**Background**

Survey crews look for buried pipes, cables and voids by walking a ground-penetrating radar over the site. Rough or unsafe ground stops them. An integrator that equips such crews wants a battery-powered quadcopter that carries the radar low over the ground and logs each trace with its time, place and height. It sets up each aircraft for one survey company, and sometimes adds other sensors. It needs 50 a year.

**Goals**

- Carry 8 kg; the payload mount takes 100 N.
- Fly for 25 minutes with a radar of up to 5.5 kg, on about 2,000 W in hover.
- Hold the radar 1 to 2 m above the ground.
- Pack into a transport case 1.1 m square and 0.65 m high inside. One person readies it without tools.
- Change the flight packs in the field without tools.
- Let the pilot stop the motors by radio even if the main flight processor hangs, and let the crew isolate the packs with one hand movement.

**Constraints**

- Take-off mass stays under 25 kg with the full payload, the limit of the operators' permits.
- Supply is 44.4 V, from two packs that the crews already own: 22.2 V, 22 Ah, 2.65 kg, 200 x 91 x 64 mm, with XT90-S anti-spark plugs.
- The radar transceiver is given: 110 x 130 x 42 mm, 0.9 kg, two 50 ohm antenna ports, 50 to 1,500 MHz.
- Standing on level ground, the radar clears it by at least 50 mm.
- It survives level landings at 0.7 m/s.
- It works in dust, wet grass and light rain.
- The maker is a small metalworking and plastics shop that assembles by hand. It can't lay up carbon laminate.

# The design

**Weight, rotors and twenty-five minutes**

The packs weigh 5.3 kg and the radar up to 5.5. I budget 18 kg at take-off with the radar. Adding up the pieces gives nearer 19.7, because the airframe is aluminium, so I size the rotors for 20 kg, and for 22.5 with the full 8 kg payload.

Each rotor then lifts 49 N. With a 736 mm propeller (29 inch) the ideal power is 49^1.5 / √(2 × 1.225 × 0.425) = 336 W. At 60% overall efficiency that is 560 W, or 2,240 W for four. Twenty-five minutes take 933 Wh of the packs' 977. That is too much, and the model that follows still has the heavy airframe. Before release it must lose about 1.7 kg to meet the 18 kg budget, at some cost in strength, and have its stress sums redone; hover then takes 2,240 × (18/20)^1.5 = 1,910 W. The 1.7 kg are a fifth of the 8.9 that are neither packs nor radar, so a weight list must still show where they can come off. A 24 inch propeller would need 2,700 W at 20 kg, and the same 933 Wh would last under 21 minutes. The large one stays, and the rotors stand 725 mm from the centre. Neighbours are 1,025 apart, which leaves 289 between the discs.

I buy a direct-drive outrunner, 87 mm across, 100 rpm/V, rated at 1.95 N m and 3 N m peak. The propeller gives 93 N at 3 N m. Hover therefore takes 3 × 49/93 = 1.58 N m with the radar, and 1.78 with 8 kg. That is 91% of the rating, so a heavy payload leaves the motor little for hot days. Full thrust is 372 N, 1.9 times the weight with the radar and 1.7 with 8 kg. Two bearings in the motor carry the propeller; there is no gearbox.

**Arms that fold across the thrust**

Left open, the motors alone span 1,112 mm square, just too much for the case. So each arm folds at 309 mm from the centre. A level pin would let the arm drop, but thrust at full power, 93 N × 416 mm = 39 N m, would work straight on the hinge. I stand the pin upright. Thrust then has no moment about it, and only the motor's reaction, 3 N m at most, tries to fold the arm. Disc springs and a friction washer are set to drag at about 3.3 N m, to be checked on the first arms.

A side latch would hold one edge of the joint. Instead a fluted sleeve screws onto an M44 x 1.5 nose and pulls the outer socket's whole flange against the inner one. Eleven turns by hand release it, and a snap ring keeps it captive. The folded arms wrap round the hull, and the blades swing in on their pivots.

The tubes are 35 x 1 in 6061. At the outer root clamp the moment is 93 × 599 = 56 N m; over 883 mm³ that is 63 MPa. The two root clamps are only 44 mm apart, so the outer one feels 93 × 643/44 = 1.36 kN. The dowel that clocks the tube sits at the inner clamp, where the bending has run out. Sockets are turned and milled, then bonded on; the motor pods are milled from block.

**A stack under the plate**

The frame is two laser-cut 7075 plates, 3 and 2 mm, with the clamps and spacers between them. The packs could lie on top, but the canopy would then grow by their 91 mm and the weight would sit above the rotors' arms. They go in a cage under the frame, with the radar below.

The radar could hang from the cage. Then its load would add to the packs' in the cage's 2 mm plates. I hang it from the legs instead: collars on the legs, two 6 mm frames with a cross bar against swinging, and two 10 mm rails. In a hard landing (1,200 N on 18 kg, 67 m/s²) 8 kg puts 133 N on each corner. At the rail's screw hole that gives 133 × 17 / 38 mm³ = 60 MPa, which 6061 carries; the nylon collars' lugs see 133 × 21 / 597 mm³ = 5 MPa of about 45.

The radar's antennas face the ground through a vacuum-formed ASA tray. Acetal posts hold them, since metal posts would disturb the pulses, and a folded aluminium shield covers each from above. Metal pillars with metal caps reach through the lid, so the screws up to the rails clamp metal on metal. Thick sponge seals take up the uneven wall that forming leaves.

A radar altimeter looks down from a boom behind the radar. Its front edge is 4 mm behind the radar's rim, so its beam needs a trial flight.

**Landing on tubes and rubber**

Skids and legs are 16 x 1 tube. I design for 300 N a corner. The skid's overhang of 173 mm gives 300 × 173 / 166 mm³ = 312 MPa. 6061 yields at about 276, so the skids and legs are 7075, at about 500. At their sockets the splayed legs see 300 × 136 / 166 = 246. I estimate 27 N/mm a corner for skid and rubber sole together. At 22.5 kg and 0.7 m/s, 5.5 J then press them in by 10 mm, while the rotors still carry the weight. The tees stand 12 mm off the ground.

**Packs, leads and stopping**

The packs are strapped to a tray on the bench. The tray slides in from the rear, and two sprung plungers ride up ramps and drop into slots of the cage floor. Either holds the tray alone. To change packs, the crew pulls two plugs, lifts two knobs while starting the tray, then draws it by its handle.

The packs are in series, so pulling either plug isolates the aircraft. The plugs sit in the open at the tail. From there 8 AWG leads run through a 125 A fuse and a current sensor to a distribution board. Four motors at 32 A make 128 A, within the 110% that the fuse holds. There is no contactor, which saves its weight, so a stop in the air depends on the autopilot's separate failsafe processor and the speed controllers. A controller that fails live can't be cut off in flight: the buyer has yet to say whether a contactor must go in.

Each arm's leads cross the fold between a nylon guide and a nylon bush, with a rubber grip on either side. Folding draws out about 39 mm. A three-turn coil in the outer tube, 10 mm in radius with a 60 mm pitch, has 3 × (87 − 60) = 81 to give, and an elastic cord pulls it back.

**Making fifty**

Flat parts are laser-cut. Those with bends are 5052, as 6061-T6 may crack at such tight radii. Spacers, posts and pillars are turned from bar. The hull is sintered nylon in four covers that part at the arms, with lapped seams, and it needs no tooling. Canopy and radar shells are vacuum-formed over simple tools. Motors, controllers, blades, autopilot, receivers and plugs are bought. The hull's vents and drains let damp air in, so the power and regulator boards are to be varnished once they are soldered, with their sockets masked (not in the model yet).

Leg sockets, cage hangers, lower clamps, spacers and then the power board go onto the bottom plate first. Arms are built and wired aside, then laid in their lower clamps and closed. Autopilot and top plate follow, then hull covers, cage, legs, canopy and radar. Propellers and packs come last. For service the canopy comes off with four screws and the plugs of its two receivers.

**Check against the brief**

- Payload 8 kg: thrust is 1.7 times the weight, but hover uses 91% of rated torque by a calculated propeller, so it isn't shown until the motors' heat is measured in a hot hover. The outer root clamps are still to be pull-tested at full thrust. Mount at 100 N: met, 25 N a corner against the 133 N worked above.
- 25 minutes and 2,000 W: both missed at 20 kg, the power by about 240 W; both to be tested at 18 kg. The sum for 20 kg leaves only 5% of the packs, where lithium cells should keep about 15%; at 18 kg, 1,910 W for 25 minutes take 796 Wh and leave 18%. That reserve rests on a guess: at 20 kg, 1.58 N m at 48 turns a second is already about 475 W at each shaft, and I allow 15% for motor and controller. Losses above that eat into it, as does any extra weight.
- 1 to 2 m height: to be tested, for the altimeter's beam.
- Time, place and height of each trace: the logger is wired to radar, autopilot and altimeter; its records are to be tested.
- Transport case: met, 973 mm square of 1,100 with the hull turned 45° in the case, and about 555 high of 650. Folding without tools: met, by the sleeves. One person: to be tried, lifting about 14 kg without packs.
- Pack change without tools: met, with two plugs and two knobs.
- Radio stop: to be tested with the main processor halted. Isolation: met, one plug.
- Under 25 kg: met, about 22.5 kg with 8 kg aboard.
- 44.4 V from the given packs: met, 2 × 22.2. The transceiver fits on the radar's deck, 42 mm high under a lid at 81.
- Ground clearance: met, 58 mm under the tray's screw heads, less about 3 as soles, skids and legs give under the weight: about 55 against 50.
- Landing at 0.7 m/s: to be drop-tested. Stress in skids and legs is in hand, but the cage's roof comes close to its yield, and with the rotors already stopped and 8 kg aboard the tees would just touch. Before release the roof must be thicker and the soles deeper.
- Dust, wet grass and light rain: to be tested. The hull is lapped, baffled and drained, and its boards are to be varnished, but the motors are open between their spokes and the pack plugs are exposed.
- Fifty a year: no carbon is laid up, as the blades are bought; the hours by hand are still to be added up.

design.py (build123d, millimetres) builds the pieces and their assembly, and ends with product, the parts list, where each made piece names the folder of its shop programs. Its other words: bodies: what moves as one, the first standing still; joins: how the copies of a body hold; joints: a tree, each at 0 in the pose drawn; stops: copies that meet at the end of a range; couples: gears, screws, belts and cables; cables: drawn only; order: each copy with the way it comes from, and how far; show: about six seconds of the product at work; carries: the load of its use; yearly: how many are made in a year; spec: the ratings, loads, sizes and flows of such a product; drives: what moves each axis; tools: tool points with their payload; balances: it walks, flies, swims or balances. Part 1 of 4:

FILE: design.py
"""Survey quadcopter with folding arms and a ground-penetrating radar. The nose points to -Y."""
import functools
import math

from build123d import *



def sin(degrees):
    return math.sin(math.radians(degrees))


def cos(degrees):
    return math.cos(math.radians(degrees))


def tan(degrees):
    return math.tan(math.radians(degrees))


# ---- Threads: pitch, tap drill, clearance hole (ISO 261, ISO 273)
PITCH = {3: 0.5, 4: 0.7, 5: 0.8, 6: 1}
TAP_DRILL = {3: 2.5, 4: 3.3, 5: 4.2}
CLEAR = {3: 3.4, 4: 4.5, 5: 5.5}
CLOSE_HOLE = 4.2  # for the M4 screws that carry the payload
RUN_OUT, DRILL_ANGLE = 3, 140  # pitches drilled past a blind thread; the drills' point
INSERT_D, INSERT_L = 4, 6  # M3 heat-set insert
STANDOFF_THREAD = 12
PANEL_THREAD, PANEL_HOLE = 12, 12.4  # M12 x 1 panel parts
LEAD_IN = 0.5
EDGE_BREAK = 0.25  # on both faces of the cage's floor and side walls and of the battery tray

# ---- Arms: radii from the aircraft's centre
ARM_Z, ROTOR_R = 480, 725
ARM_ANGLES = (45, 135, 225, 315)
TUBE_D, TUBE_WALL = 35, 1
TUBE_START = 72
SEAT_D, WIRE_BORE = 35.2, 30  # bonded tube seat with its glue gap

# ---- Fold: inner socket
SOCKET_R, SOCKET_D, SOCKET_L, SOCKET_SEAT = 248, 42, 87, 53
COLLAR_FROM, COLLAR_L, COLLAR_D = 54, 14, 46
LOCK_THREAD, LOCK_PITCH, NOSE_L, NOSE_RELIEF_D = 44, 1.5, 15, 41.6
CROSS_BOLT_AT, SPOT_D, SPOT_DEPTH = 47, 11, 0.8
BARREL_D, BARREL_L, BARREL_THREAD, BARREL_HOLE, NOSE_BORE = 6.5, 40, 14, 6.6, 33  # the cross bolt's sleeve nut, smooth across the whole bore; the way for the wires
PIN_AT, PIN_OFFSET, PIN_BORE, PIN_STEP_BORE = 61, 27, 6, 8
EAR_R, EAR_SPAN = 7, 28
GAP_W, GAP_CUTTER_D, GAP_CUTTER_W, GAP_FLOOR, GAP_FROM, HEEL_FLAT_TO = 17, 42, 10, 10, 72, 48  # the tongue's way through the nose
STUB_L, STUB_THREAD = 15, 6  # the stub under the collar
SPLIT_R = SOCKET_R + SOCKET_L
PIN_R = SOCKET_R + PIN_AT
FOLD = 90
# outer socket, under the sleeve
OUTER_D, OUTER_L, OUTER_SEAT, FLANGE_D, FLANGE_L = 39, 41, 37, 42, 13
# The socket's end is under the bore of the sleeve's O-ring, which so passes the stop ring's groove untouched, and then rides up a lead-in (ISO 3601-2) on silicone grease.
OUTER_END_D, OUTER_END_EDGE, RING_LEAD_AT, RING_LEAD_ANGLE = 38.2, 0.3, 36, 15  # tumbling rounds the lead-in's edges
RING_LEAD_END = RING_LEAD_AT + (OUTER_D - OUTER_END_D) / 2 / tan(RING_LEAD_ANGLE)
TONGUE_W, TONGUE_IN, TONGUE_KNEE, TONGUE_BEND_R, KNUCKLE_R, HEEL_L = 16, 12, 17, 3.5, 6.3, 12
DOWEL_AT, DOWEL_D, DOWEL_L, DOWEL_HOLE, DOWEL_SINK = 9, 3, 8, 2.98, 0.2
# Fold pin: two nested disc springs draw its step down on the tongue with about 1,300 N, and the tongue's friction washer onto the lower ear.
# That drags with 3.3 N m, more than the motor's reaction gives, or the arm's weight on a slope of 60 degrees (3 each); 8 N at the pod folds it.
PIN_PLAY, PIN_HEAD_D, PIN_HEAD_H, PIN_HEAD_GAP, PIN_FLATS, PIN_TAIL, PIN_THREAD, PIN_THREAD_L = 0.04, 10, 4, 0.3, 8, 11, 6, 12
PIN_LEAD_IN = 0.3
DISC_D, DISC_BORE, DISC_T, DISC_H, DISCS = 12.5, 6.2, 0.7, 0.75, 2  # DIN 2093 A 12.5, 1.0 high when free
PIN_D, PIN_STEP_D = PIN_BORE - PIN_PLAY, PIN_STEP_BORE - PIN_PLAY  # the thread's crest too: 5.97 when plated, within M6 6g, so that it passes the reamed holes
PIN_END, PIN_TOP = -EAR_SPAN / 2 - PIN_TAIL, EAR_SPAN / 2 + PIN_HEAD_GAP + PIN_HEAD_H
# lock sleeve
SLEEVE_R, SLEEVE_D, SLEEVE_L, SLEEVE_TAPER_L, SLEEVE_END_D = 319, 49, 57, 14, 44
FLUTES, FLUTE_D, FLUTE_DEPTH, FLUTE_FROM = 12, 10, 0.9, 8
SLEEVE_THREAD_L, SLEEVE_RELIEF_L, SLEEVE_RELIEF_D, SLEEVE_PLAY = 17, 4, 44.4, 0.15
RING_AT, RING_CORD, RING_GROOVE_D, RING_GROOVE_W = 33, 1.5, 41.5, 2.15  # O-ring 39 x 1.5
SLEEVE_SHOULDER = SPLIT_R + FLANGE_L - SLEEVE_R
SLEEVE_TURNS = 11
SLEEVE_TRAVEL = SLEEVE_TURNS * LOCK_PITCH
STOP_AT, STOP_RING_D, STOP_RING_T, STOP_GROOVE_D, STOP_GROOVE_W, SLEEVE_RECESS_D = 38, 40.4, 0.8, 37.2, 0.9, 41.8  # keeps the sleeve captive
SLEEVE_NECK_END = SPLIT_R + STOP_AT - SLEEVE_TRAVEL - SLEEVE_R
# The leads at the fold touch only nylon and rubber: a grip before the cross nut, a guide whose saddle keeps them off the gap's edges, a bush in the outer mouth, and a grip near the pod.
# A full fold draws 39 out of a coil between the grips, which has 80 to give; an elastic cord draws it back as the arm is straightened
ARM_LEAD_D, ARM_SIGNAL_D, ARM_CORD_D, ARM_LEAD_PITCH, ARM_LEAD_Y = 3.5, 2.5, 2, 4.5, -7
LEAD_GRIP_L, LEAD_GRIP_PRESS, LEAD_GRIP_SQUEEZE, LEAD_GRIP_WALL, LEAD_GRIP_WEB, LEAD_GRIP_HUB = 12, 0.3, 0.4, 2.5, 3, (19, 9)
LINER_PLAY, LINER_L, LINER_WALL, LINER_FLAT, LINER_WAY, LINER_SADDLE_R, LINER_SADDLE_AT, LINER_KEYWAY = 0.3, 30, 2, 11, (22, 14), 9, 14, (5, 1)
MOUTH_BORE, MOUTH_PROUD, MOUTH_FLANGE, MOUTH_EDGE = 15, 2, (28, 3), 3.5
COIL_FROM, COIL_R, COIL_PITCH, COIL_TURNS, CORD_FROM = 440, 10, 60, 3, 400

# ---- Motor pod, about the rotor axis at the arm's height
POD_D, POD_H, POD_EDGE, POD_BLEND = 86, 40, 1.2, 7.5
POD_BOSS_D, POD_BOSS_END, POD_BOSS_ROOT = 39, 82, 44
POD_EAR_L, POD_EAR_REACH, POD_PINCH_Y, POD_PINCH_AT = 25, 30, 26, (76, 64)
POD_GROOVES, POD_GROOVE_W, POD_GROOVE_DEPTH, POD_GROOVE_SWEEP = (6, -2), 2, 0.7, 130
POD_ROOM_D, POD_DECK, POD_SEAT_D = 82.6, 2.5, 35.1
POD_SEAT_END, POD_WIRE_END = 42.5, 37  # the tube stops on a full ring, 1.2 thick at least, and the wires' way runs on into the room
POD_LUG_R, POD_LUG_AT, POD_LUG_ANGLES, POD_LUG_BLEND = 3.3, 38, (38, 142, 218, 322), 5.5
POD_SLIT_Y, POD_SLIT_END = 35, 64
POD_KEY_AT, POD_RIB_REACH, POD_RIB_W = 66, 21.5, 8  # the key screw and the rib that holds its thread
PHASE_HOLE_AT, POD_VENT_D = 30, 20
POD_AIR_D, POD_SMALL_AIR_D, POD_SMALL_AIR_AT = 14, 8, 27.5  # one hole under each of the motor's air windows
COVER_AIR_D, COVER_AIR_AT, COVER_AIR_MIDDLE = 11, (25, 11.5), 32  # air inlets beside the controller
COVER_D, COVER_T, COVER_WEB, COVER_RINGS, COVER_RING_W = 82.2, 2, 1.2, (8, 14, 20, 26), 4  # cooling rings
ESC = (36, 62, 17)
INNER_TUBE_L = SOCKET_R + SOCKET_SEAT - TUBE_START
OUTER_TUBE_R = SPLIT_R + OUTER_L - OUTER_SEAT
OUTER_TUBE_L = ROTOR_R - POD_SEAT_END - OUTER_TUBE_R
LINER_R = SOCKET_R + SOCKET_SEAT
INNER_GRIP_R, OUTER_GRIP_R = SOCKET_R + CROSS_BOLT_AT - BARREL_D / 2 - LEAD_GRIP_L, ROTOR_R - POD_KEY_AT + 1.5  # against the cross nut and the key screw's tip, which take a pull toward the fold
# pinch clamps: ears, slit and the saw that cuts it
PINCH_W, PINCH_BLEND, SLIT_W, SAW_D = 12, 6.5, 1.5, 40

# ---- Motor: 8112 outrunner, 36 slots, 42 poles; heights from its foot
MOTOR_D, MOTOR_H, MOTOR_PCD, PROP_PCD, PROP_PILOT_D = 87, 31, 36, 23, 10
BELL_FROM, BELL_TOP, BELL_SPOKES = 5.5, 24.5, 6
SLOTS, POLES, STATOR_D, STATOR_BORE, STATOR_Z, STATOR_H = 36, 42, 79, 56, 7, 12
MAGNET_BORE, BELL_BORE, TOOTH_W = 80, 83.4, 2.6
MAGNET_Z, MAGNET_H = STATOR_Z - 0.5, STATOR_H + 1
ROTOR_RING_TOP = BELL_TOP - 3  # the can is a steel ring that closes the magnets' flux; it is bonded on a spigot of the bell
SHAFT_D, BEARING_D, BEARING_W, BEARING_SPLIT, BEARING_Z = 15, 28, 7, 19.2, (3, 17.5)  # 6902

# ---- Propeller, 29 x 9.2 inch
PROP_ANGLES = (-40, 44, -28, 31)
PROP_PITCH, PIVOT_AT, PIVOT_D = 234, 28, 5
CAMBER = 0.05  # of the chord: 93 N and 3 N m at 3,950 rpm
HUB_FOOT_D, HUB_FOOT_H = 34, 2  # lifts the pivot bolts' tips clear of the bell
HUB_L, HUB_W, HUB_D, HUB_BLEND, HUB_BASE_T, HUB_CAP_T, HUB_BOSS_D, HUB_BORE = 82, 25, 38, 12, 3, 2.5, 32, 14
ROOT_W, ROOT_T, ROOT_L, WASHER_T, CONING = 20, 7, 22, 1, 1
HUB_GAP = ROOT_T + 2 * WASHER_T
# radius, chord, leading edge ahead of the blade's axis, thickness, share of the helix angle
BLADE_ROWS = ((44, 18, 9, 5.5, 0), (56, 20, 10, 6, 0.2), (72, 34, 14, 6, 0.7), (90, 48, 18, 5.5, 0.95), (110, 52, 19, 5, 1), (140, 49, 18, 4.5, 1),
              (180, 44, 17, 4, 1), (220, 38, 15, 3.5, 1), (260, 33, 13, 3, 1), (300, 27, 11, 2.6, 1), (335, 22, 9, 2.2, 1), (358, 17, 7, 2, 1), (368, 9, 3, 1.4, 1))
BLADE_SWING = 180 - math.degrees(math.asin((HUB_BOSS_D + ROOT_W) / 2 / PIVOT_AT))

# ---- Centre frame
BASE_Z, BASE_T, TOP_Z, TOP_T = 445, 3, 502, 2
FLOOR_Z = BASE_Z + BASE_T
CLAMP_R, CLAMP_W, CLAMP_T, CLAMP_GAP, CLAMP_BOLT_Y = (82, 126), 52, 8, 0.6, 22
CLAMP_FOOT_W, CLAMP_FOOT_BOLT_Y, CLAMP_LOBE_H, CLAMP_THREAD = 30, 10, 15, 9
CLAMP_SINK_D, CLAMP_SINK, CLAMP_TOP_Y, CLAMP_TOP_THREAD = 6, 10, 14, 7  # each clamp closes with its own screws, and carries the top plate on two more
ROOT_DOWEL_UP = 1.8  # the dowel that clocks each arm stands in the inner clamp, where the tube isn't bent
DRAIN_D, DRAINS = 4, ((15, -151.5), (-15, -151.5), (0, -100), (0, 122))
SPACER_D, SPACER_THREAD = 6, 9
SPACER_AT = [(s * x, t * y) for x, y in ((48, 118), (103, 27)) for s in (1, -1) for t in (1, -1)]
TOP_PLAN = (113, 192, 128, 128)  # half width, corner cut (x + y), nose, tail
HATCH_PLAN = (44, 98, 63, 63)
TOP_WINDOW, TOP_WINDOW_Y = (44, 26), -98
TRAY, TRAY_T, TRAY_Z, TRAY_POST_AT = (58, 110), 1.5, 493, (24, 50)
AUTOPILOT, PAD_T = (45, 95, 35), 2
POWER_BOARD, POWER_HOLE_AT, POWER_Z, BOARD_T, POWER_CORNER = 80, 33, 473, 1.6, 4
XT60_ROW, XT60_PITCH, XT60_HOLE, LEAD_HOLE = 7.65, 7.2, 2.7, 4.6  # pins of the XT60 sockets, behind the edge; 8 AWG leads
LEAD_X, CABLE_HOLE, GROMMET_WALL, GROMMET_HOLE, SENSOR_LEAD_AT, NETWORK_LEAD_AT = 14, 12, 2, 9, (-68, 6), (-68, -14)
REGULATOR, REGULATOR_Y, REGULATOR_HOLES, REGULATOR_LIFT = (100, 58), 94, (90, 28), 3
REGULATOR_PLUG_Y, REGULATOR_PLUG_X = 71, {44.4: 7, 5: 20, 12: 33}  # one plug of each rail on either side
FEED_PLUG_X, SENSE_PLUG_Y = 35, 26  # the two feeds rise beside the autopilot's tray; the voltage plug lies flat
PLUG_SPAN = {44.4: 3.96, 12: 5, 5: 2.5}  # JST VH, three-way XH and two-way XH: no plug fits another rail's socket
PLUG_H = {44.4: 16.5, 12: 9.8, 5: 9.8}  # mated
FUSE, FUSE_AT, FUSE_SCREW_Y, LEAD_CLIP, LEAD_CLIP_AT = (30, 64, 25), (28.5, 54), 22, (12, 10, 24), (-28.5, 72)
LEAD_D, LEAD_Z = 6, 427  # 8 AWG, under the bottom plate
RADIO, LOGGER, UNIT_X = (40, 60, 15), (40, 62, 18), 71
WHIP_AT, WHIP_D, WHIP_L, WHIP_THREAD = (106, 13), 9, 130, 5  # the radio's antennas hang under the hull, one on each side
SMA_D, SMA_PITCH, SMA_L, SMA_HOLE, SMA_NUT = 6.35, 25.4 / 36, 11, 6.5, (8, 2)  # SMA bulkhead socket, 1/4-36

# ---- Hull and canopy
HULL_PLAN, KEEL_PLAN, HULL_CORNER = (124, 203, 157, 141), (116, 197, 157, 135), 7
HULL_KNEE_Z, SEAM_Z, HULL_WALL, HULL_SEAM = 476, 509, 2, 0.5
ARM_COLLAR_D, ARM_COLLAR_END, ARM_HOLE_D = 41, 166, 35.8
HULL_BOSS_D, HULL_BOSS_H = 9, 9
LAP_PLAY, LAP_T, LAP_ROOT, LAP_RISE, LAP_W = 0.4, 1.5, 4, 2, 6  # a lip rises inside the canopy, and tongues lie behind the covers' seams
BAFFLE_W, BAFFLE_GAP, BAFFLE_Z = 70, 8, 451  # keeps spray from the vents off the boards
HULL_BOSS_AT = [(s * x, y) for x, y in ((38, -151), (110.5, -40), (110.5, 40), (52, 129.5)) for s in (1, -1)]
VENTS, VENT_PITCH, VENT_W, VENT_H, VENT_Z = 9, 7.5, 3, 26, 467
WINDOW, WINDOW_T, WINDOW_Z, WINDOW_SINK = (32, 16), 2, 497, 0.8
CAMERA, CAMERA_Y, CAMERA_SCREW_X, SHELF_Z = 19, -140, 14, 487.5
BUTTON_Y, BUTTON_Z = -6, 462
PORT_Y, PORT_Z, PORT, PORT_SCREW_Y = -10, 485, (15, 7), 12
LATCH_Y, LATCH_Z, LATCH_TAB, LATCH_BLOCK = 38, 503, (6, 20, 11), (12, 20)
SKIRT_Z, CANOPY_WALL, CANOPY_DRAFT, CREASE_R, CANOPY_HOLE_D = 512, 1.7, 5, 4, 6
CROWN_ROWS = ((-165, 512), (-120, 530), (-70, 544), (-20, 552), (30, 553), (80, 545), (115, 535), (150, 520))  # y, height on the centre line
CROWN_R = 900
FACET_RUN = {"side": 1.25, "front": 1.5, "rear": 0.3, "tail": 0.7}  # inward for each millimetre of rise
SCOOP, SCOOP_AT, SCOOP_SLOPE, SCOOP_DEPTH = ((23, 0), (37, 59), (14, 51)), (-142, 518), 18, 2  # its outline lies on a slope from SCOOP_AT
STALK_AT, STALK_Z, STALK_D, STALK_H, STALK_LEAN, STALK_TOP_D, STALK_SCREW_Y = (106, -75), 522, 24, 9, 15, 38, 7.5
STALK_TOP_AT, STALK_RIM, STALK_NOTCH_W = 9, 1.5, 4  # under the receiver, its rim and the lip over the lead's way end blunt
STALK_ANGLE, STALK_WIRE_D, STALK_WEB, GLUE_GAP = -38, 5, 3, 0.2
PUCK_D, PUCK_H = 62, 16

# ---- Battery cage
CAGE, CAGE_Z, CAGE_PLATE_T, CAGE_H, CAGE_WALL_T = (178, 250), 300, 2, 114, 1.5
POST_D, POST_AT, POST_THREAD, WALL_SCREW_Z = 12, (77, 116), 12, 26
END_WALL_W, SIDE_WALL_L, SIDE_WALL_X, SIDE_WALL_T, TAB_L, TAB_Y = 166, 226, 85, 1, 20, 62
LOUVRE_W, LOUVRE_PITCH, LOUVRE_L, LOUVRE_BRIDGE, LOUVRE_ANGLE, LOUVRE_MARGIN = 5, 10, 38, 5, -50, 12
CAGE_HANGER_D, CAGE_HANGER_AT, CAGE_HANGER_THREAD = 10, (48, 104), 10
ROOF_WINDOW, FLOOR_WINDOW, FLOOR_WINDOW_Y = (150, 176), (132, 190), -11
# The cage is open at the rear. The packs are strapped to their tray on the bench; it slides in between two guides
GUIDE_X, GUIDE, GROOVE_Z, GROOVE = 69, (15, 8), 3, (4, 2)
GUIDE_WAIST = (8, 208)  # its width and length between the posts
DRAWER_T, DRAWER_PLAY, DRAWER_BEND_R, DRAWER_SLOT, DRAWER_SLOT_PITCH = 1.5, 0.5, 2, (40, 12), (56, 24)
LIP_W, LIP_H, RELIEF_W, STOP_PAD, HANDLE_Y, HANDLE_W = 88, 30, 2, (84, 24), 152, 12
# Two sprung plungers stand on the tray, behind the packs and straps. As it is pushed home their pins ride up two ramps of the floor and drop through its slots; either holds it alone.
# Neither can be parked open: each hand lifts one knob for the first 6 mm of the pull
PLUNGER_AT, PLUNGER_D, PLUNGER_HOLE, PLUNGER_STROKE, PLUNGER_BODY, PLUNGER_KNOB = (56, 136), 5, 6, 6, (10, 16), (16, 16)
PLUNGER_FLANGE, PLUNGER_STUD_Y, STUD_L = (13, 38, 3), 13, 10
STRIKE_W, STRIKE_SLOT, RAMP_Y, RAMP_L, RAMP_SLOPE, RAMP_BEND_R = 22, (8, 6), 149, 15, 20, 2.5
# The packs' plugs go into a tab of the roof, in the open, after the tray is locked
ROOF_TAB_W, ROOF_TAB_TOP, ROOF_BEND_R = 92, 443, 2.5
INLET_X, INLET_Z, INLET, INLET_FLANGE, INLET_SCREW_X, INLET_OUT, INLET_BACK = 23, 433, (22, 11.5), (40, 14, 4), 16, 11, 10
XT90_PITCH, PACK_PLUG, PACK_PLUG_NOSE, PACK_LEAD_Z = 11, (21, 24, 10), 8, 386
PACK_PLUG_OUT = PACK_PLUG_NOSE + 2
CLIP_BORE, CLIP_T, CLIP_W, CLIP_REACH = 9, 1.2, 10, 12  # P-clips on the rear post
PACK, PACK_X, PACK_PAD, PACK_PAD_T = (64, 200, 91), 32.5, (126, 196), 2
STRAP_W, STRAP_T, STRAP_Y = 20, 1.5, 55
CAGE_FLOOR_Z = CAGE_Z + CAGE_PLATE_T
ROOF_Z = CAGE_FLOOR_Z + CAGE_H
POST_Z = CAGE_FLOOR_Z + GUIDE[1]
WALL_Y = POST_AT[1] + POST_D / 2
CAGE_MIDDLE = CAGE_FLOOR_Z + CAGE_H / 2
DRAWER_Z = CAGE_FLOOR_Z + GROOVE_Z
PACK_Z = DRAWER_Z + DRAWER_T + PACK_PAD_T
LIP_Y = PACK[1] / 2 + PACK_PAD_T
CAGE_HANGER_L = BASE_Z - ROOF_Z - CAGE_PLATE_T
# altimeter and its boom, behind the cage
BOOM_W, BOOM_T, BOOM_BEND_R, BOOM_SLOPE, BOOM_DROP = 44, 4, 5, 45, 50
BOOM_FROM, BOOM_KNEE, BOOM_END, BOOM_BOLT = 102, 140, 282, (14, 112)
ALTIMETER, ALTIMETER_Y, ALTIMETER_SCREWS = (50, 64, 16), 250, (28, 48)

# ---- Landing gear; lengths along the leg are from the skid's axis
LEG_D, LEG_WALL, LEG_SPLAY, LEG_Y, LEG_FROM, LEG_L = 16, 1, 20, 62, 10, 423
SKID_X, SKID_Z, SKID_L = 258, 25, 496
FITTING_D, FITTING_BORE, FITTING_EAR, FITTING_PINCH_X, FITTING_SAW_X = 22, 16.1, 19.5, 15.5, 25
TEE_BELOW, TEE_TOP, TEE_EAR_H, TEE_FLAT, TEE_EDGE, TEE_SLIT_END, TEE_SKID_BORE = 10.5, 42, 12, 10.5, 2, 30, 16.2
LEG_SOCKET_DEPTH, LEG_FLANGE_Z, LEG_FLANGE, LEG_FLANGE_X, LEG_SLIT_END = 34, 6, (44, 24), -10, -22
LEG_SCREWS, LEG_THREAD = ((-26, 6.5), (-26, -6.5), (-8, 0)), 9
LEG_BOLT_AT, LEG_BOLT_SPOT_D = 8, 6  # a screw through socket and leg
CAP_D, CAP_L, CAP_NECK_D, CAP_TAPER_L, CAP_END, CAP_BORE = 32, 52, 21, 20, 7, 16.1
# A sole under each cap keeps the tees 12 off the ground. Skid (35 N/mm a corner) and rubber (about 110) take a landing at 0.7 m/s in 9.5 of it, with 250 N a corner, and 300 N in 11.3.
SOLE, SOLE_AT, SOLE_TAPER, SOLE_EDGE = (38, 29), 32, 17, 3  # its outline at the skid's axis
LEG_RUN = (BASE_Z - SKID_Z) / cos(LEG_SPLAY)
LEG_TOP_X = SKID_X - LEG_RUN * sin(LEG_SPLAY)
LEG_SOCKET_TOP = LEG_RUN - LEG_FROM - LEG_L

# ---- Payload mount
LEG_COLLAR_Z, LEG_COLLAR_D, LEG_COLLAR_H, LEG_COLLAR_BORE = 355, 24, 22, 16.2
HANGER_X, HANGER_Y, HANGER_W, HANGER_EYE_D, HANGER_T, LUG_T = 133, 83, 8, 13, 6, 14
HANGER_BAR_Z, HANGER_BLEND = 304, 4
COLLAR_BOLT_AT, COLLAR_BOSS_D = 6, 8  # a screw through collar and leg, below the lug, sets the height and draws the slit shut
RAIL_D, RAIL_Y, RAIL_Z, RAIL_THREAD = 10, 104, 220, 11
SADDLE_D, SADDLE_H, SADDLE_FOOT_D, SADDLE_FOOT_H, SADDLE_BORE = 16, 17, 27, 2.5, 10.1
LEG_COLLAR_X = SKID_X - (LEG_COLLAR_Z - SKID_Z) * tan(LEG_SPLAY)
LEG_COLLAR_AT = (LEG_COLLAR_Z - SKID_Z) / cos(LEG_SPLAY)

# ---- Radar
RADAR_Z, RADAR_DRAFT, RADAR_WALL = 62, 4, 2.6
RADAR_TRAY, RADAR_TRAY_R, RADAR_TRAY_H, RADAR_TRAY_EDGE = (318, 398), 24, 70, 7
RADAR_RIM, RADAR_RIM_R = (348, 428), 36
RADAR_COVER, RADAR_COVER_R, RADAR_COVER_EDGE = (327, 407), 28, 16
TURRET_D, TURRET_H, TURRET_DRAFT, TURRET_EDGE, TURRET_BLEND = 70, 18, 8, 7, 4  # the round boss in the middle of the lid
GASKET_W, GASKET_T, GASKET_SQUEEZE = 11, 8, 2.6
# its inside
ANTENNA, ANTENNA_Y, ANTENNA_CORNER = (266, 166), 90, 6
RADAR_POST_X, RADAR_POST_Y, RADAR_POST_D, RADAR_POST_L, RADAR_POST_THREAD = 116, (140, 40), 12, 58, 12
SHIELD_T, SHIELD_BEND_R, SHIELD_GAP, FEED_ROOM_D = 1, 1.5, 0.5, 28
RADAR_DECK, RADAR_DECK_T, PILLAR_L = (270, 330), 3, 73
# Each pillar is screwed to the metal deck, apart from the acetal posts; its tenon sits in a slot of the deck, so that it can't turn when a saddle's screw is worked
PILLAR_D, PILLAR_THREAD, PILLAR_TENON, PILLAR_SLOT_PLAY, PILLAR_WASHER, PILLAR_ROOM_D = 12, 13, (8, 2.5), 0.3, (5.3, 15, 1.2), 17
TRANSCEIVER, TRANSCEIVER_X, RADAR_PACK, RADAR_PACK_X, CASE_EAR = (110, 130, 42), -54, (70, 110, 40), 70, 10
PANEL_Z, PANEL_X, PANEL_SEAL_T, PANEL_SQUEEZE = 175, (-95, 0, 70), 1.5, 0.25
SCREW_SEAL, SCREW_SQUEEZE = (4.3, 16, 2.5), 0.6  # steel-backed rubber washer for M4: under 7 MPa on the tray at 1 N m
# A cap on each pillar reaches through the cover, so that the saddle's screw clamps only metal.
# Its sponge seal takes any wall that forming leaves: 25% squeeze at 2.0, 33% at 2.6, 50% at the sheet's full 4.0. So does the rim's gasket.
PILLAR_CAP_D, PILLAR_CAP_WEB, PILLAR_CAP_SEAT, SPIGOT_D, SPIGOT_HOLE = 28, 2.5, (PILLAR_D + 0.2, 2), 8, 8.4
FEED_SOCKET_Y = -8
RADAR_RIM_Z = RADAR_Z + RADAR_TRAY_H
RADAR_COVER_Z = RADAR_RIM_Z + GASKET_T - GASKET_SQUEEZE
ANTENNA_Z = RADAR_Z + RADAR_WALL
SHIELD_Z = ANTENNA_Z + BOARD_T + RADAR_POST_L
RADAR_DECK_Z = SHIELD_Z + SHIELD_T
SPIGOT_H = GASKET_T - GASKET_SQUEEZE + RADAR_WALL
PILLAR_TOP_Z = RADAR_DECK_Z + RADAR_DECK_T + PILLAR_L
RADAR_TOP_Z = PILLAR_TOP_Z + PILLAR_CAP_WEB + SPIGOT_H

UP, DOWN = (0, 0, 1), (0, 0, -1)
ON_FLOOR = (Align.CENTER, Align.CENTER, Align.MIN)
HANGING = (Align.CENTER, Align.CENTER, Align.MAX)


# ======== Features that many pieces share
def corners(x, y):
    return [(x, y), (-x, y), (-x, -y), (x, -y)]


def ring_of(radius, angles):
    return [(radius * cos(a), radius * sin(a)) for a in angles]


def turned(x, y, angle):
    return x * cos(angle) - y * sin(angle), x * sin(angle) + y * cos(angle)


def section(points, plane=Plane.XZ):
    """A closed outline; a third number rounds that corner."""
    with BuildSketch(plane) as outline:
        with BuildLine():
            Polyline(*[p[:2] for p in points], close=True)
        make_face()
        for p in points:
            if len(p) > 2:
                fillet(outline.vertices().sort_by_distance((*p[:2], 0))[0], p[2])
    return outline.sketch


def octagon(plan, z=0, inset=0, corner=HULL_CORNER):
    half, cut, nose, tail = plan[0] - inset, plan[1] - inset * math.sqrt(2), plan[2] - inset, plan[3] - inset
    side = [(cut - nose, -nose), (half, half - cut), (half, cut - half), (cut - tail, tail)]
    return section([(x, y, max(corner - inset, 1)) for x, y in side + [(-x, y) for x, y in reversed(side)]], Plane.XY.offset(z))


def rod(d, length, at, along, mode=Mode.ADD):
    with Locations(Plane(origin=at, z_dir=along)):
        Cylinder(d / 2, length, align=ON_FLOOR, mode=mode)


def bore(d, depth, at, along):
    rod(d, depth, at, along, Mode.SUBTRACT)


def tapped(size, depth, at, along):
    """A blind thread, with the tap drill's run-out and point."""
    drilled, r = depth + RUN_OUT * PITCH[size], TAP_DRILL[size] / 2
    bore(size, depth, at, along)
    bore(2 * r, drilled, at, along)
    with Locations(Plane(origin=Vector(at) + Vector(along) * drilled, z_dir=along)):
        Cone(r, 0, r / tan(DRILL_ANGLE / 2), align=ON_FLOOR, mode=Mode.SUBTRACT)


def countersink(d, size, at, along):
    with Locations(Plane(origin=at, z_dir=along)):
        Cone(d / 2 + size, d / 2, size, align=ON_FLOOR, mode=Mode.SUBTRACT)


def saw_cut(plane, start, end, d=SAW_D, width=SLIT_W):
    """What a disc cutter takes between two places of its arbor."""
    with BuildSketch(plane) as path:
        SlotCenterPoint(((start[0] + end[0]) / 2, (start[1] + end[1]) / 2), end, d)
    extrude(path.sketch, width / 2, both=True, mode=Mode.SUBTRACT)


def eared(d, reach, plane, width=PINCH_W, blend=PINCH_BLEND):
    """A round with a pinch ear toward the plane's -X."""
    with BuildSketch(plane) as outline:
        Circle(d / 2)
        Rectangle(reach, width, align=(Align.MAX, Align.CENTER))
        fillet([v for v in outline.vertices() if abs(abs(v.Y) - width / 2) < 0.01 and v.X > 0.01 - reach], blend)
    return outline.sketch


def tube(d, wall, length):
    with BuildPart() as part:
        with BuildSketch(Plane.YZ):
            Circle(d / 2)
            Circle(d / 2 - wall, mode=Mode.SUBTRACT)
        extrude(amount=length)
    return part.part


def post(d, length, size, depth):
    """A turned spacer along Z, tapped at both ends."""
    with BuildPart() as part:
        Cylinder(d / 2, length, align=ON_FLOOR)
        chamfer(part.edges().filter_by(GeomType.CIRCLE), LEAD_IN)
        tapped(size, depth, (0, 0, 0), UP)
        tapped(size, depth, (0, 0, length), DOWN)
    return part.part


def holes(places, d):
    with BuildSketch() as pattern:
        with Locations(places):
            Circle(d / 2)
    return pattern.sketch


# ======== Centre frame
def clamp_holes(offsets, radii=CLAMP_R):
    return [turned(r, y, a) for a in ARM_ANGLES for r in radii for y in offsets]


FOOT_HOLES = clamp_holes((CLAMP_FOOT_BOLT_Y, -CLAMP_FOOT_BOLT_Y))
CLAMP_HOLES = clamp_holes((CLAMP_BOLT_Y, -CLAMP_BOLT_Y))
TOP_HOLES = clamp_holes((CLAMP_TOP_Y, -CLAMP_TOP_Y))
WHIPS = [(s * WHIP_AT[0], WHIP_AT[1]) for s in (1, -1)]
LEG_HOLES = [(s * (LEG_TOP_X + x), y0 + y) for s in (1, -1) for y0 in (-LEG_Y, LEG_Y) for x, y in LEG_SCREWS]
POWER_HOLES = [turned(x, y, ARM_ANGLES[0]) for x, y in corners(POWER_HOLE_AT, POWER_HOLE_AT)]
CABLE_BUSH_AT = [(LEAD_X, 0), (-LEAD_X, 0), SENSOR_LEAD_AT, NETWORK_LEAD_AT]
FUSE_HOLES = [(FUSE_AT[0], FUSE_AT[1] + s * FUSE_SCREW_Y) for s in (1, -1)]
REGULATOR_AT = [(x, REGULATOR_Y + y) for x, y in corners(REGULATOR_HOLES[0] / 2, REGULATOR_HOLES[1] / 2)]


def make_bottom_plate():
    with BuildPart() as plate:
        extrude(octagon(KEEL_PLAN), BASE_T)
        for places, d in ((FOOT_HOLES + SPACER_AT + HULL_BOSS_AT + POWER_HOLES + corners(*TRAY_POST_AT), CLEAR[3]),
                          (LEG_HOLES + corners(*CAGE_HANGER_AT) + FUSE_HOLES + [LEAD_CLIP_AT], CLEAR[4]), (CABLE_BUSH_AT, CABLE_HOLE), (WHIPS, SMA_HOLE), (DRAINS, DRAIN_D)):
            extrude(holes(places, d), BASE_T, mode=Mode.SUBTRACT)
    return plate.part


def make_top_plate():
    with BuildPart() as plate:
        extrude(octagon(TOP_PLAN), TOP_T)
        extrude(octagon(HATCH_PLAN), TOP_T, mode=Mode.SUBTRACT)
        with BuildSketch():
            with Locations((0, TOP_WINDOW_Y)):
                SlotOverall(*TOP_WINDOW)
        extrude(amount=TOP_T, mode=Mode.SUBTRACT)
        extrude(holes(TOP_HOLES + SPACER_AT, CLEAR[3]), TOP_T, mode=Mode.SUBTRACT)
        extrude(holes(REGULATOR_AT, 3), TOP_T, mode=Mode.SUBTRACT)
    return plate.part


def make_lower_clamp():
    """About the tube's axis, which is X."""
    top, foot = -CLAMP_GAP / 2, FLOOR_Z - ARM_Z
    side = [(CLAMP_FOOT_W / 2, foot), (CLAMP_W / 2, top - CLAMP_LOBE_H, 3), (CLAMP_W / 2, top)]
    with BuildPart() as clamp:
        extrude(section(side + [(-p[0], *p[1:]) for p in reversed(side)], Plane.YZ), CLAMP_T / 2, both=True)
        bore(TUBE_D, CLAMP_T, (-CLAMP_T / 2, 0, 0), (1, 0, 0))
        for s in (1, -1):
            tapped(3, CLAMP_THREAD, (0, s * CLAMP_BOLT_Y, top), DOWN)
            tapped(3, CLAMP_THREAD, (0, s * CLAMP_FOOT_BOLT_Y, foot), UP)
        bore(DOWEL_HOLE, -foot, (0, 0, foot), UP)
    return clamp.part


def make_upper_clamp():
    foot, top = CLAMP_GAP / 2, TOP_Z - ARM_Z
    with BuildPart() as clamp:
        extrude(section([(-CLAMP_W / 2, foot), (CLAMP_W / 2, foot), (CLAMP_W / 2, top, 1), (-CLAMP_W / 2, top, 1)], Plane.YZ), CLAMP_T / 2, both=True)
        bore(TUBE_D, CLAMP_T, (-CLAMP_T / 2, 0, 0), (1, 0, 0))
        for s in (1, -1):
            bore(CLEAR[3], top, (0, s * CLAMP_BOLT_Y, top), DOWN)
            bore(CLAMP_SINK_D, CLAMP_SINK, (0, s * CLAMP_BOLT_Y, top), DOWN)
            tapped(3, CLAMP_TOP_THREAD, (0, s * CLAMP_TOP_Y, top), DOWN)
    return clamp.part


def make_frame_spacer():
    return post(SPACER_D, TOP_Z - FLOOR_Z, 3, SPACER_THREAD)


def make_autopilot_tray():
    with BuildPart() as tray:
        with BuildSketch():
            RectangleRounded(*TRAY, 5)
            with Locations(corners(*TRAY_POST_AT)):
                Circle(CLEAR[3] / 2, mode=Mode.SUBTRACT)
            with GridLocations(0, TRAY[1] / 4, 1, 3):
                SlotOverall(TRAY[0] / 2, 12, mode=Mode.SUBTRACT)
        extrude(amount=TRAY_T)
    return tray.part


def board(size, corner, mounts, hole=3.2):
    with BuildPart() as part:
        with BuildSketch():
            RectangleRounded(*size, corner)
            with Locations(mounts):
                Circle(hole / 2, mode=Mode.SUBTRACT)
        extrude(amount=BOARD_T)
    return part.part


def make_power_board():
    with BuildPart() as part:
        add(board((POWER_BOARD, POWER_BOARD), POWER_CORNER, corners(POWER_HOLE_AT, POWER_HOLE_AT)))
        pins = [turned(POWER_BOARD / 2 - XT60_ROW, s * XT60_PITCH / 2, a) for a in range(0, 360, 90) for s in (1, -1)]
        for places, d in ((pins, XT60_HOLE), (ring_of(LEAD_X, (-ARM_ANGLES[0], 180 - ARM_ANGLES[0])), LEAD_HOLE)):
            extrude(holes(places, d), BOARD_T, mode=Mode.SUBTRACT)
    return part.part


def make_regulator_board():
    return board(REGULATOR, 3, corners(REGULATOR_HOLES[0] / 2, REGULATOR_HOLES[1] / 2))


# ======== Hull and canopy, at their heights in the aircraft
KEEL_SLOPE = math.degrees(math.atan2(HULL_PLAN[0] - KEEL_PLAN[0], HULL_KNEE_Z - FLOOR_Z))
BUTTON = Plane(origin=(KEEL_PLAN[0] + (BUTTON_Z - FLOOR_Z) * tan(KEEL_SLOPE), BUTTON_Y, BUTTON_Z), x_dir=(0, 1, 0), z_dir=(cos(KEEL_SLOPE), 0, -sin(KEEL_SLOPE)))
NOSE = Plane(origin=(0, -HULL_PLAN[2], 0), x_dir=(1, 0, 0), z_dir=(0, -1, 0))


@functools.cache
def hull_skin(inset):
    with BuildPart() as skin:
        loft([octagon(KEEL_PLAN, FLOOR_Z, inset), octagon(HULL_PLAN, HULL_KNEE_Z, inset)], ruled=True)
        extrude(octagon(HULL_PLAN, HULL_KNEE_Z, inset), SEAM_Z - HULL_SEAM - HULL_KNEE_Z, dir=UP)
    return skin.part


@functools.cache
def hull_lip():
    """Its notches locate the latch blocks."""
    inner = HULL_WALL + LAP_PLAY + LAP_T
    with BuildPart() as lip:
        extrude(octagon(HULL_PLAN, SEAM_Z - LAP_ROOT, HULL_WALL / 2), LAP_ROOT - HULL_SEAM, dir=UP)
        extrude(octagon(HULL_PLAN, SEAM_Z - LAP_ROOT, HULL_WALL + LAP_PLAY), LAP_ROOT + LAP_RISE, dir=UP)
        extrude(octagon(HULL_PLAN, SEAM_Z - LAP_ROOT, inner), LAP_ROOT + LAP_RISE, dir=UP, mode=Mode.SUBTRACT)
        with Locations([(x, y, SEAM_Z) for x, y in corners(HULL_PLAN[0], LATCH_Y)]):
            Box(LATCH_BLOCK[0], LATCH_BLOCK[1] + LAP_PLAY, 4 * LAP_ROOT, mode=Mode.SUBTRACT)
    return lip.part


@functools.cache
def hull_bosses():
    """Each is tied to the wall by a web of its own width."""
    with BuildPart() as bosses:
        for x, y in HULL_BOSS_AT:
            outward = math.copysign(90, y) if abs(y) > abs(x) else 90 - math.copysign(90, x)
            with BuildSketch(Plane.XY.offset(FLOOR_Z)):
                with Locations(Location((x, y), outward)):
                    Circle(HULL_BOSS_D / 2)
                    Rectangle(HULL_BOSS_D, HULL_BOSS_D, align=(Align.MIN, Align.CENTER))
            extrude(amount=HULL_BOSS_H)
        add(hull_skin(HULL_WALL / 2), mode=Mode.INTERSECT)
    return bosses.part


@functools.cache
def hull():
    facet = HULL_PLAN[1] / math.sqrt(2)
    with BuildPart() as shell:
        add(hull_skin(0))
        for a in ARM_ANGLES:
            rod(ARM_COLLAR_D, ARM_COLLAR_END - facet + 5, (*turned(facet - 5, 0, a), ARM_Z), (cos(a), sin(a), 0))
        add(hull_skin(HULL_WALL), mode=Mode.SUBTRACT)
        for a in ARM_ANGLES:
            bore(ARM_HOLE_D, 50, (*turned(facet - 15, 0, a), ARM_Z), (cos(a), sin(a), 0))
        add(hull_lip())
        add(hull_bosses())
        with Locations((0, BAFFLE_GAP - HULL_PLAN[2], BAFFLE_Z)):
            Box(BAFFLE_W, LAP_T, SHELF_Z - INSERT_L - BAFFLE_Z, align=(Align.CENTER, Align.MIN, Align.MIN))
        for x, y in HULL_BOSS_AT:
            bore(INSERT_D, HULL_BOSS_H, (x, y, FLOOR_Z), UP)
        with Locations((0, 1 - HULL_PLAN[2], SHELF_Z)):  # camera shelf
            Box(2 * CAMERA_SCREW_X + 10, HULL_PLAN[2] + CAMERA_Y + 6, INSERT_L + 1, align=(Align.CENTER, Align.MIN, Align.MAX))
        for s in (1, -1):
            bore(INSERT_D, INSERT_L + 1, (s * CAMERA_SCREW_X, CAMERA_Y, SHELF_Z), DOWN)
        with BuildSketch(NOSE):
            with Locations((0, VENT_Z)), GridLocations(VENT_PITCH, 0, VENTS, 1):
                SlotOverall(VENT_H, VENT_W, rotation=90)
            with Locations((0, WINDOW_Z)):
                RectangleRounded(WINDOW[0] - 4, WINDOW[1] - 4, 2)
        extrude(amount=-HULL_WALL, mode=Mode.SUBTRACT)
        with BuildSketch(NOSE):
            with Locations((0, WINDOW_Z)):
                RectangleRounded(WINDOW[0] + 0.6, WINDOW[1] + 0.6, 4)
        extrude(amount=-WINDOW_SINK, mode=Mode.SUBTRACT)
        bore(PANEL_HOLE, 8, BUTTON.origin + BUTTON.z_dir * 4, -BUTTON.z_dir)
        with BuildSketch(Plane.YZ.offset(HULL_PLAN[0])):
            with Locations((PORT_Y, PORT_Z)):
                SlotOverall(*PORT)
                with GridLocations(2 * PORT_SCREW_Y, 0, 2, 1):
                    Circle(CLEAR[3] / 2)
        extrude(amount=-HULL_WALL, mode=Mode.SUBTRACT)
        for x, y in corners(HULL_PLAN[0], LATCH_Y):
            bore(CLEAR[3], HULL_WALL, (x, y, LATCH_Z), (-math.copysign(1, x), 0, 0))
    return shell.part


def seam_tongue(angle, side):
    """Behind the seam above and below an arm; side: the way from the seam to its own cover."""
    wall = lambda z: (KEEL_PLAN[1] + (HULL_PLAN[1] - KEEL_PLAN[1]) * min((z - FLOOR_Z) / (HULL_KNEE_Z - FLOOR_Z), 1)) / math.sqrt(2)
    seam, inner, clear = Plane(origin=(0, 0, 0), x_dir=(cos(angle), sin(angle), 0), z_dir=(sin(angle), -cos(angle), 0)), HULL_WALL + LAP_PLAY + LAP_T, ARM_HOLE_D / 2 + 1
    for outer, start, end, top in ((HULL_WALL / 2, HULL_SEAM / 2, LAP_W, SEAM_Z - LAP_ROOT), (HULL_WALL + LAP_PLAY, -LAP_W, LAP_W, SEAM_Z - LAP_ROOT - LAP_PLAY)):
        for low, high in ((FLOOR_Z, ARM_Z - clear), (ARM_Z + clear, top)):
            outline = section([(wall(low) - outer, low), (wall(high) - outer, high), (wall(high) - inner, high), (wall(low) - inner, low)], seam.offset(-side * start))
            extrude(outline, end - start, dir=seam.z_dir * -side)


def hull_cover(facing):
    # The hull parts at the arms into four covers that fit the powder bed
    with BuildPart() as cover:
        add(hull())
        for s in (1, -1):
            split(bisect_by=Plane(origin=(0, 0, 0), z_dir=(cos(facing + s * 45), sin(facing + s * 45), 0)).offset(HULL_SEAM / 2))
        if facing % 180:
            for s in (1, -1):
                seam_tongue(facing + s * 45, -s)
    return cover.part


def make_nose_cover():
    return hull_cover(-90)


def make_left_cover():
    return hull_cover(0)


def make_tail_cover():
    return hull_cover(90)


def make_right_cover():
    return hull_cover(180)


@functools.cache
def crown(drop):
    """All that lies under the canopy's arched roof."""
    half = HULL_PLAN[0] + 10
    sag = CROWN_R - math.sqrt(CROWN_R ** 2 - half ** 2)
    with BuildPart() as roof:
        for y, z in CROWN_ROWS:
            with BuildSketch(Plane.XZ.offset(-y)):
                with BuildLine():
                    ThreePointArc((-half, z - drop - sag), (0, z - drop), (half, z - drop - sag))
                    Polyline((half, z - drop - sag), (half, ARM_Z), (-half, ARM_Z), (-half, z - drop - sag))
                make_face()
        loft()
    return roof.part


@functools.cache
def canopy_skin(inset, skirt=0):
    """The faceted body; with an inset, the room inside it. skirt: how far it runs on below the seam."""
    half, cut, nose, tail = HULL_PLAN
    facet = cut / math.sqrt(2)
    facets = [(0, half, "side"), (180, half, "side"), (-45, facet, "front"), (-135, facet, "front"), (45, facet, "rear"), (135, facet, "rear"), (90, tail, "tail")]
    with BuildPart() as skin:
        extrude(octagon(HULL_PLAN, SEAM_Z - skirt, inset - skirt * tan(CANOPY_DRAFT)), 55, dir=UP, taper=CANOPY_DRAFT)
        add(crown(inset), mode=Mode.INTERSECT)
        for a, reach, name in facets:
            face = Plane(origin=(*turned(reach, 0, a), SKIRT_Z), z_dir=(cos(a), sin(a), FACET_RUN[name]))
            split(bisect_by=face.offset(-inset), keep=Keep.BOTTOM)
        add(scoop(inset), mode=Mode.SUBTRACT)
    return skin.part


def scoop(inset):
    """The sunk visor over the nose, with walls at 45 degrees."""
    floor = Plane(origin=(0, *SCOOP_AT), x_dir=(1, 0, 0), z_dir=(0, -sin(SCOOP_SLOPE), cos(SCOOP_SLOPE)))
    with BuildPart() as dent:
        with BuildSketch(floor.offset(-inset * math.sqrt(2))):
            add(section([(s * x, y, CREASE_R) for s in (1, -1) for x, y in SCOOP[::s]], Plane.XY))
        extrude(amount=12, taper=-45)
        add(crown(SCOOP_DEPTH + inset), mode=Mode.SUBTRACT)
    return dent.part


STALKS = [Pos(*STALK_AT, STALK_Z) * Rot(0, 0, STALK_ANGLE), Pos(-STALK_AT[0], STALK_AT[1], STALK_Z) * Rot(0, 0, 180 - STALK_ANGLE)]
STALK_WIRE = Vector(STALK_LEAN, 0, STALK_H).normalized()
STALK_HOLES = [(0, STALK_SCREW_Y), (0, -STALK_SCREW_Y), (-1, 0)]  # two for the key, one for the lead
CANOPY_HOLES = [tuple((place * Pos(x, y)).position)[:2] for place in STALKS for x, y in STALK_HOLES]


def make_canopy():
    with BuildPart() as canopy:
        add(canopy_skin(0))
        add(canopy_skin(CANOPY_WALL), mode=Mode.SUBTRACT)
        for x, y in CANOPY_HOLES:
            bore(CANOPY_HOLE_D, 30, (x, y, SEAM_Z), UP)
    return canopy.part


def make_latch_block():
    """Bonded under the canopy's side facet, on +X; it reaches down behind the side cover."""
    inside = HULL_PLAN[0] - HULL_WALL
    with BuildPart() as block:
        with Locations((inside, 0, SEAM_Z)):
            Box(LATCH_BLOCK[0], LATCH_BLOCK[1], 20, align=(Align.MAX, Align.CENTER, Align.MIN))
        add(canopy_skin(CANOPY_WALL), mode=Mode.INTERSECT)
        with Locations((inside, 0, SEAM_Z)):
            Box(*LATCH_TAB, align=(Align.MAX, Align.CENTER, Align.MAX))
        bore(INSERT_D, LATCH_TAB[0], (inside, 0, LATCH_Z), (-1, 0, 0))
    return block.part


@functools.cache
def make_left_stalk():
    """Its foot is shaped to the canopy, on which it is bonded."""
    with BuildPart() as stalk:
        with BuildSketch():
            Circle(STALK_D / 2)
        with BuildSketch(Plane.XY.offset(STALK_H - STALK_RIM)):
            with Locations((STALK_TOP_AT, 0)):
                Circle(STALK_TOP_D / 2)
        loft()
        rod(STALK_TOP_D, STALK_RIM, (STALK_TOP_AT, 0, STALK_H), DOWN)
        rod(STALK_D, STALK_Z - SEAM_Z, (0, 0, 0), DOWN)
        add(STALKS[0].inverse() * canopy_skin(-GLUE_GAP), mode=Mode.SUBTRACT)
        for x, y in STALK_HOLES[:2]:
            bore(CLEAR[3], STALK_H, (x, y, 0), UP)
            bore(CANOPY_HOLE_D, 20, (x, y, STALK_H - STALK_WEB), DOWN)
        bore(STALK_WIRE_D, 30, STALK_WIRE * -6, STALK_WIRE)
        extrude(section([(STALK_LEAN / 2, STALK_H / 2), (STALK_LEAN, STALK_H), (STALK_LEAN / 2, STALK_H)]), STALK_NOTCH_W / 2, both=True, mode=Mode.SUBTRACT)
        bore(CANOPY_HOLE_D, 20, (*STALK_HOLES[2], 3), DOWN)
    return stalk.part


def make_right_stalk():
    with BuildPart() as stalk:
        add(make_left_stalk())
        mirror(about=Plane.XZ, mode=Mode.REPLACE)
    return stalk.part

def make_nose_window():
    with BuildPart() as window:
        with BuildSketch():
            RectangleRounded(*WINDOW, 4)
        extrude(amount=WINDOW_T)
    return window.part


# ======== Arms; X runs outward along the tube
def make_inner_tube():
    with BuildPart() as part:
        add(tube(TUBE_D, TUBE_WALL, INNER_TUBE_L))
        bore(DOWEL_D + 0.2, TUBE_D / 2, (CLAMP_R[0] - TUBE_START, 0, 0), DOWN)
        bore(BARREL_HOLE, TUBE_D, (SOCKET_R + CROSS_BOLT_AT - TUBE_START, 0, TUBE_D / 2), DOWN)
    return part.part


def make_outer_tube():
    with BuildPart() as part:
        add(tube(TUBE_D, TUBE_WALL, OUTER_TUBE_L))
        bore(DOWEL_D + 0.2, TUBE_D / 2, (SPLIT_R + DOWEL_AT - OUTER_TUBE_R, 0, 0), UP)
        bore(CLEAR[3], TUBE_D / 2, (ROTOR_R - POD_KEY_AT - OUTER_TUBE_R, 0, 0), (0, -1, 0))
    return part.part


GAP_ARBOR, HEEL_ARBOR = -GAP_FLOOR - GAP_CUTTER_D / 2, KNUCKLE_R - PIN_OFFSET - GAP_CUTTER_D / 2


def make_inner_socket():
    r, nose, collar_to = SOCKET_D / 2, SOCKET_L - NOSE_L, COLLAR_FROM + COLLAR_L
    with BuildPart() as socket:
        revolve(section([(0, SEAT_D / 2 + LEAD_IN), (0, r - 1), (1, r), (COLLAR_FROM, r), (collar_to, r), (collar_to, NOSE_RELIEF_D / 2), (nose, NOSE_RELIEF_D / 2), (nose, LOCK_THREAD / 2),
                         (SOCKET_L - 1, LOCK_THREAD / 2), (SOCKET_L, LOCK_THREAD / 2 - 1), (SOCKET_L, 0), (0, 0)], Plane.XY), Axis.X)
        extrude(eared(COLLAR_D, PIN_OFFSET + EAR_R, Plane.YZ.offset(COLLAR_FROM), EAR_SPAN, PINCH_BLEND), COLLAR_L)
        with BuildSketch() as nib:  # the ears end round about the pin
            with Locations((PIN_AT, -PIN_OFFSET)):
                Rectangle(4 * EAR_R, 2 * EAR_R, align=(Align.CENTER, Align.MAX))
                Circle(EAR_R, mode=Mode.SUBTRACT)
        extrude(amount=r, both=True, mode=Mode.SUBTRACT)
        revolve(section([(0, 0), (0, SEAT_D / 2 + LEAD_IN), (LEAD_IN, SEAT_D / 2), (SOCKET_SEAT, SEAT_D / 2), (SOCKET_SEAT, NOSE_BORE / 2), (SOCKET_L - 1, NOSE_BORE / 2),
                         (SOCKET_L, NOSE_BORE / 2 + 1), (SOCKET_L, 0)], Plane.XY), Axis.X, mode=Mode.SUBTRACT)
        for end, arbor, width in ((GAP_FROM, GAP_ARBOR, GAP_W), (HEEL_FLAT_TO, HEEL_ARBOR, GAP_CUTTER_W)):  # the gap, and the flat on which the heel stops
            saw_cut(Plane.XY, (end, arbor), (SOCKET_L + GAP_CUTTER_D, arbor), GAP_CUTTER_D, width)
        countersink(PIN_STEP_BORE, PIN_LEAD_IN, (PIN_AT, -PIN_OFFSET, EAR_SPAN / 2), DOWN)
        for s, pin in ((1, PIN_STEP_BORE), (-1, PIN_BORE)):
            bore(pin, r, (PIN_AT, -PIN_OFFSET, 0), (0, 0, s))
            bore(BARREL_HOLE, r, (CROSS_BOLT_AT, 0, 0), (0, 0, s))
            bore(SPOT_D, 2, (CROSS_BOLT_AT, 0, s * (r - SPOT_DEPTH)), (0, 0, s))
        bore(SPOT_D, 2, (PIN_AT, 0, SPOT_DEPTH - COLLAR_D / 2), DOWN)
        bore(4, COLLAR_D / 2, (PIN_AT, 0, 0), DOWN)
    return socket.part


def tongue_outline():
    """Seen along the pin: straight under the sleeve, then out to the knuckle and its heel."""
    x, y, k = PIN_R - SPLIT_R, -PIN_OFFSET, KNUCKLE_R
    return section([(0, -TONGUE_IN), (-TONGUE_KNEE - 4, -TONGUE_IN, 6), (x - k, y + k / 2, k), (x - k, y - HEEL_L, 1), (x + 1, y - HEEL_L, 1), (x + k, y - k / 2, k),
                    (x + k, -FLANGE_D / 2, TONGUE_BEND_R), (0, -FLANGE_D / 2)], Plane.XY)


def make_outer_socket():
    seat, end = OUTER_L - OUTER_SEAT, OUTER_END_D / 2
    with BuildPart() as socket:
        revolve(section([(0, TONGUE_IN), (0, FLANGE_D / 2), (FLANGE_L, FLANGE_D / 2), (FLANGE_L, OUTER_D / 2), (RING_LEAD_AT, OUTER_D / 2), (RING_LEAD_END, end), (STOP_AT, end), (STOP_AT, STOP_GROOVE_D / 2),
                         (STOP_AT + STOP_GROOVE_W, STOP_GROOVE_D / 2), (STOP_AT + STOP_GROOVE_W, end), (OUTER_L - OUTER_END_EDGE, end), (OUTER_L, end - OUTER_END_EDGE),
                         (OUTER_L, SEAT_D / 2 + LEAD_IN), (OUTER_L - LEAD_IN, SEAT_D / 2), (seat, SEAT_D / 2), (seat, TONGUE_IN)], Plane.XY), Axis.X)
        extrude(tongue_outline(), TONGUE_W / 2, both=True)
        revolve(section([(0, FLANGE_D / 2), (0, FLANGE_D), (-TONGUE_KNEE, FLANGE_D), (-TONGUE_KNEE, FLANGE_D / 2)], Plane.XY), Axis.X, mode=Mode.SUBTRACT)
        bore(PIN_BORE, TONGUE_W, (PIN_R - SPLIT_R, -PIN_OFFSET, TONGUE_W / 2), DOWN)
        countersink(PIN_BORE, PIN_LEAD_IN, (PIN_R - SPLIT_R, -PIN_OFFSET, TONGUE_W / 2), DOWN)
        bore(DOWEL_HOLE, FLANGE_D / 2, (DOWEL_AT, 0, 0), UP)
    return socket.part


def make_fold_pin():
    """About the middle of the tongue."""
    r, step, head, neck = PIN_D / 2, PIN_STEP_D / 2, PIN_HEAD_D / 2, PIN_TOP - PIN_HEAD_H
    with BuildPart() as pin:
        revolve(section([(0, PIN_TOP), (head - 1, PIN_TOP), (head, PIN_TOP - 1), (head, neck), (step, neck), (step, TONGUE_W / 2), (r, TONGUE_W / 2),
                         (r, PIN_END + LEAD_IN), (r - LEAD_IN, PIN_END), (0, PIN_END)]), Axis.Z)
        with Locations((0, 0, PIN_TOP)), GridLocations(0, PIN_FLATS + PIN_HEAD_D, 1, 2):
            Box(PIN_HEAD_D, PIN_HEAD_D, PIN_HEAD_H - 1, align=HANGING, mode=Mode.SUBTRACT)
    return pin.part


def make_stop_ring():
    with BuildPart() as ring:
        with BuildSketch():
            Circle(STOP_RING_D / 2)
            Circle(STOP_GROOVE_D / 2, mode=Mode.SUBTRACT)
            Rectangle(STOP_RING_D, 2, align=(Align.MIN, Align.CENTER), mode=Mode.SUBTRACT)
        extrude(amount=STOP_RING_T)
    return ring.part


def make_lock_sleeve():
    r, pilot, neck, relief = SLEEVE_D / 2, (FLANGE_D + SLEEVE_PLAY) / 2, (OUTER_D + SLEEVE_PLAY) / 2, SLEEVE_THREAD_L + SLEEVE_RELIEF_L
    groove = RING_AT - RING_GROOVE_W / 2, RING_AT + RING_GROOVE_W / 2
    with BuildPart() as sleeve:
        revolve(section([(0, LOCK_THREAD / 2), (0, r - LEAD_IN), (LEAD_IN, r), (SLEEVE_L - SLEEVE_TAPER_L, r), (SLEEVE_L, SLEEVE_END_D / 2), (SLEEVE_L, SLEEVE_RECESS_D / 2),
                         (SLEEVE_NECK_END, SLEEVE_RECESS_D / 2), (SLEEVE_NECK_END, neck),
                         (groove[1], neck), (groove[1], RING_GROOVE_D / 2), (groove[0], RING_GROOVE_D / 2), (groove[0], neck), (SLEEVE_SHOULDER + LEAD_IN, neck), (SLEEVE_SHOULDER, neck + LEAD_IN), (SLEEVE_SHOULDER, pilot),
                         (relief, pilot), (relief, SLEEVE_RELIEF_D / 2), (SLEEVE_THREAD_L, SLEEVE_RELIEF_D / 2), (SLEEVE_THREAD_L, LOCK_THREAD / 2)], Plane.XY), Axis.X)
        with BuildSketch(Plane.YZ.offset(FLUTE_FROM)):
            with PolarLocations(r - FLUTE_DEPTH + FLUTE_D / 2, FLUTES):
                Circle(FLUTE_D / 2)
        extrude(amount=SLEEVE_L, mode=Mode.SUBTRACT)
    return sleeve.part


def make_lead_guide():
    r, (wide, high) = (NOSE_BORE - LINER_PLAY) / 2, LINER_WAY
    with BuildPart() as guide:
        revolve(section([(0, 0), (0, r - LEAD_IN), (LEAD_IN, r), (LINER_L, r), (LINER_L, 0)], Plane.XY), Axis.X)
        with BuildSketch(Plane.YZ):
            with Locations((LINER_WALL - LINER_FLAT + wide / 2, 0)):
                RectangleRounded(wide, high, 1.5)
        extrude(amount=LINER_L, mode=Mode.SUBTRACT)
        with Locations((LINER_SADDLE_AT, 0, 0)):
            Box(LINER_L, 2 * r, high, align=(Align.MIN, Align.MAX, Align.CENTER), mode=Mode.SUBTRACT)
        rod(2 * LINER_SADDLE_R, high + 1, (LINER_SADDLE_AT, -LINER_FLAT, -(high + 1) / 2), UP)
        split(bisect_by=Plane.XZ.offset(LINER_FLAT), keep=Keep.BOTTOM)
        with Locations((0, 0, LINER_KEYWAY[1] - r)):
            Box(LINER_L, *LINER_KEYWAY, align=(Align.MIN, Align.CENTER, Align.MAX), mode=Mode.SUBTRACT)
    return guide.part
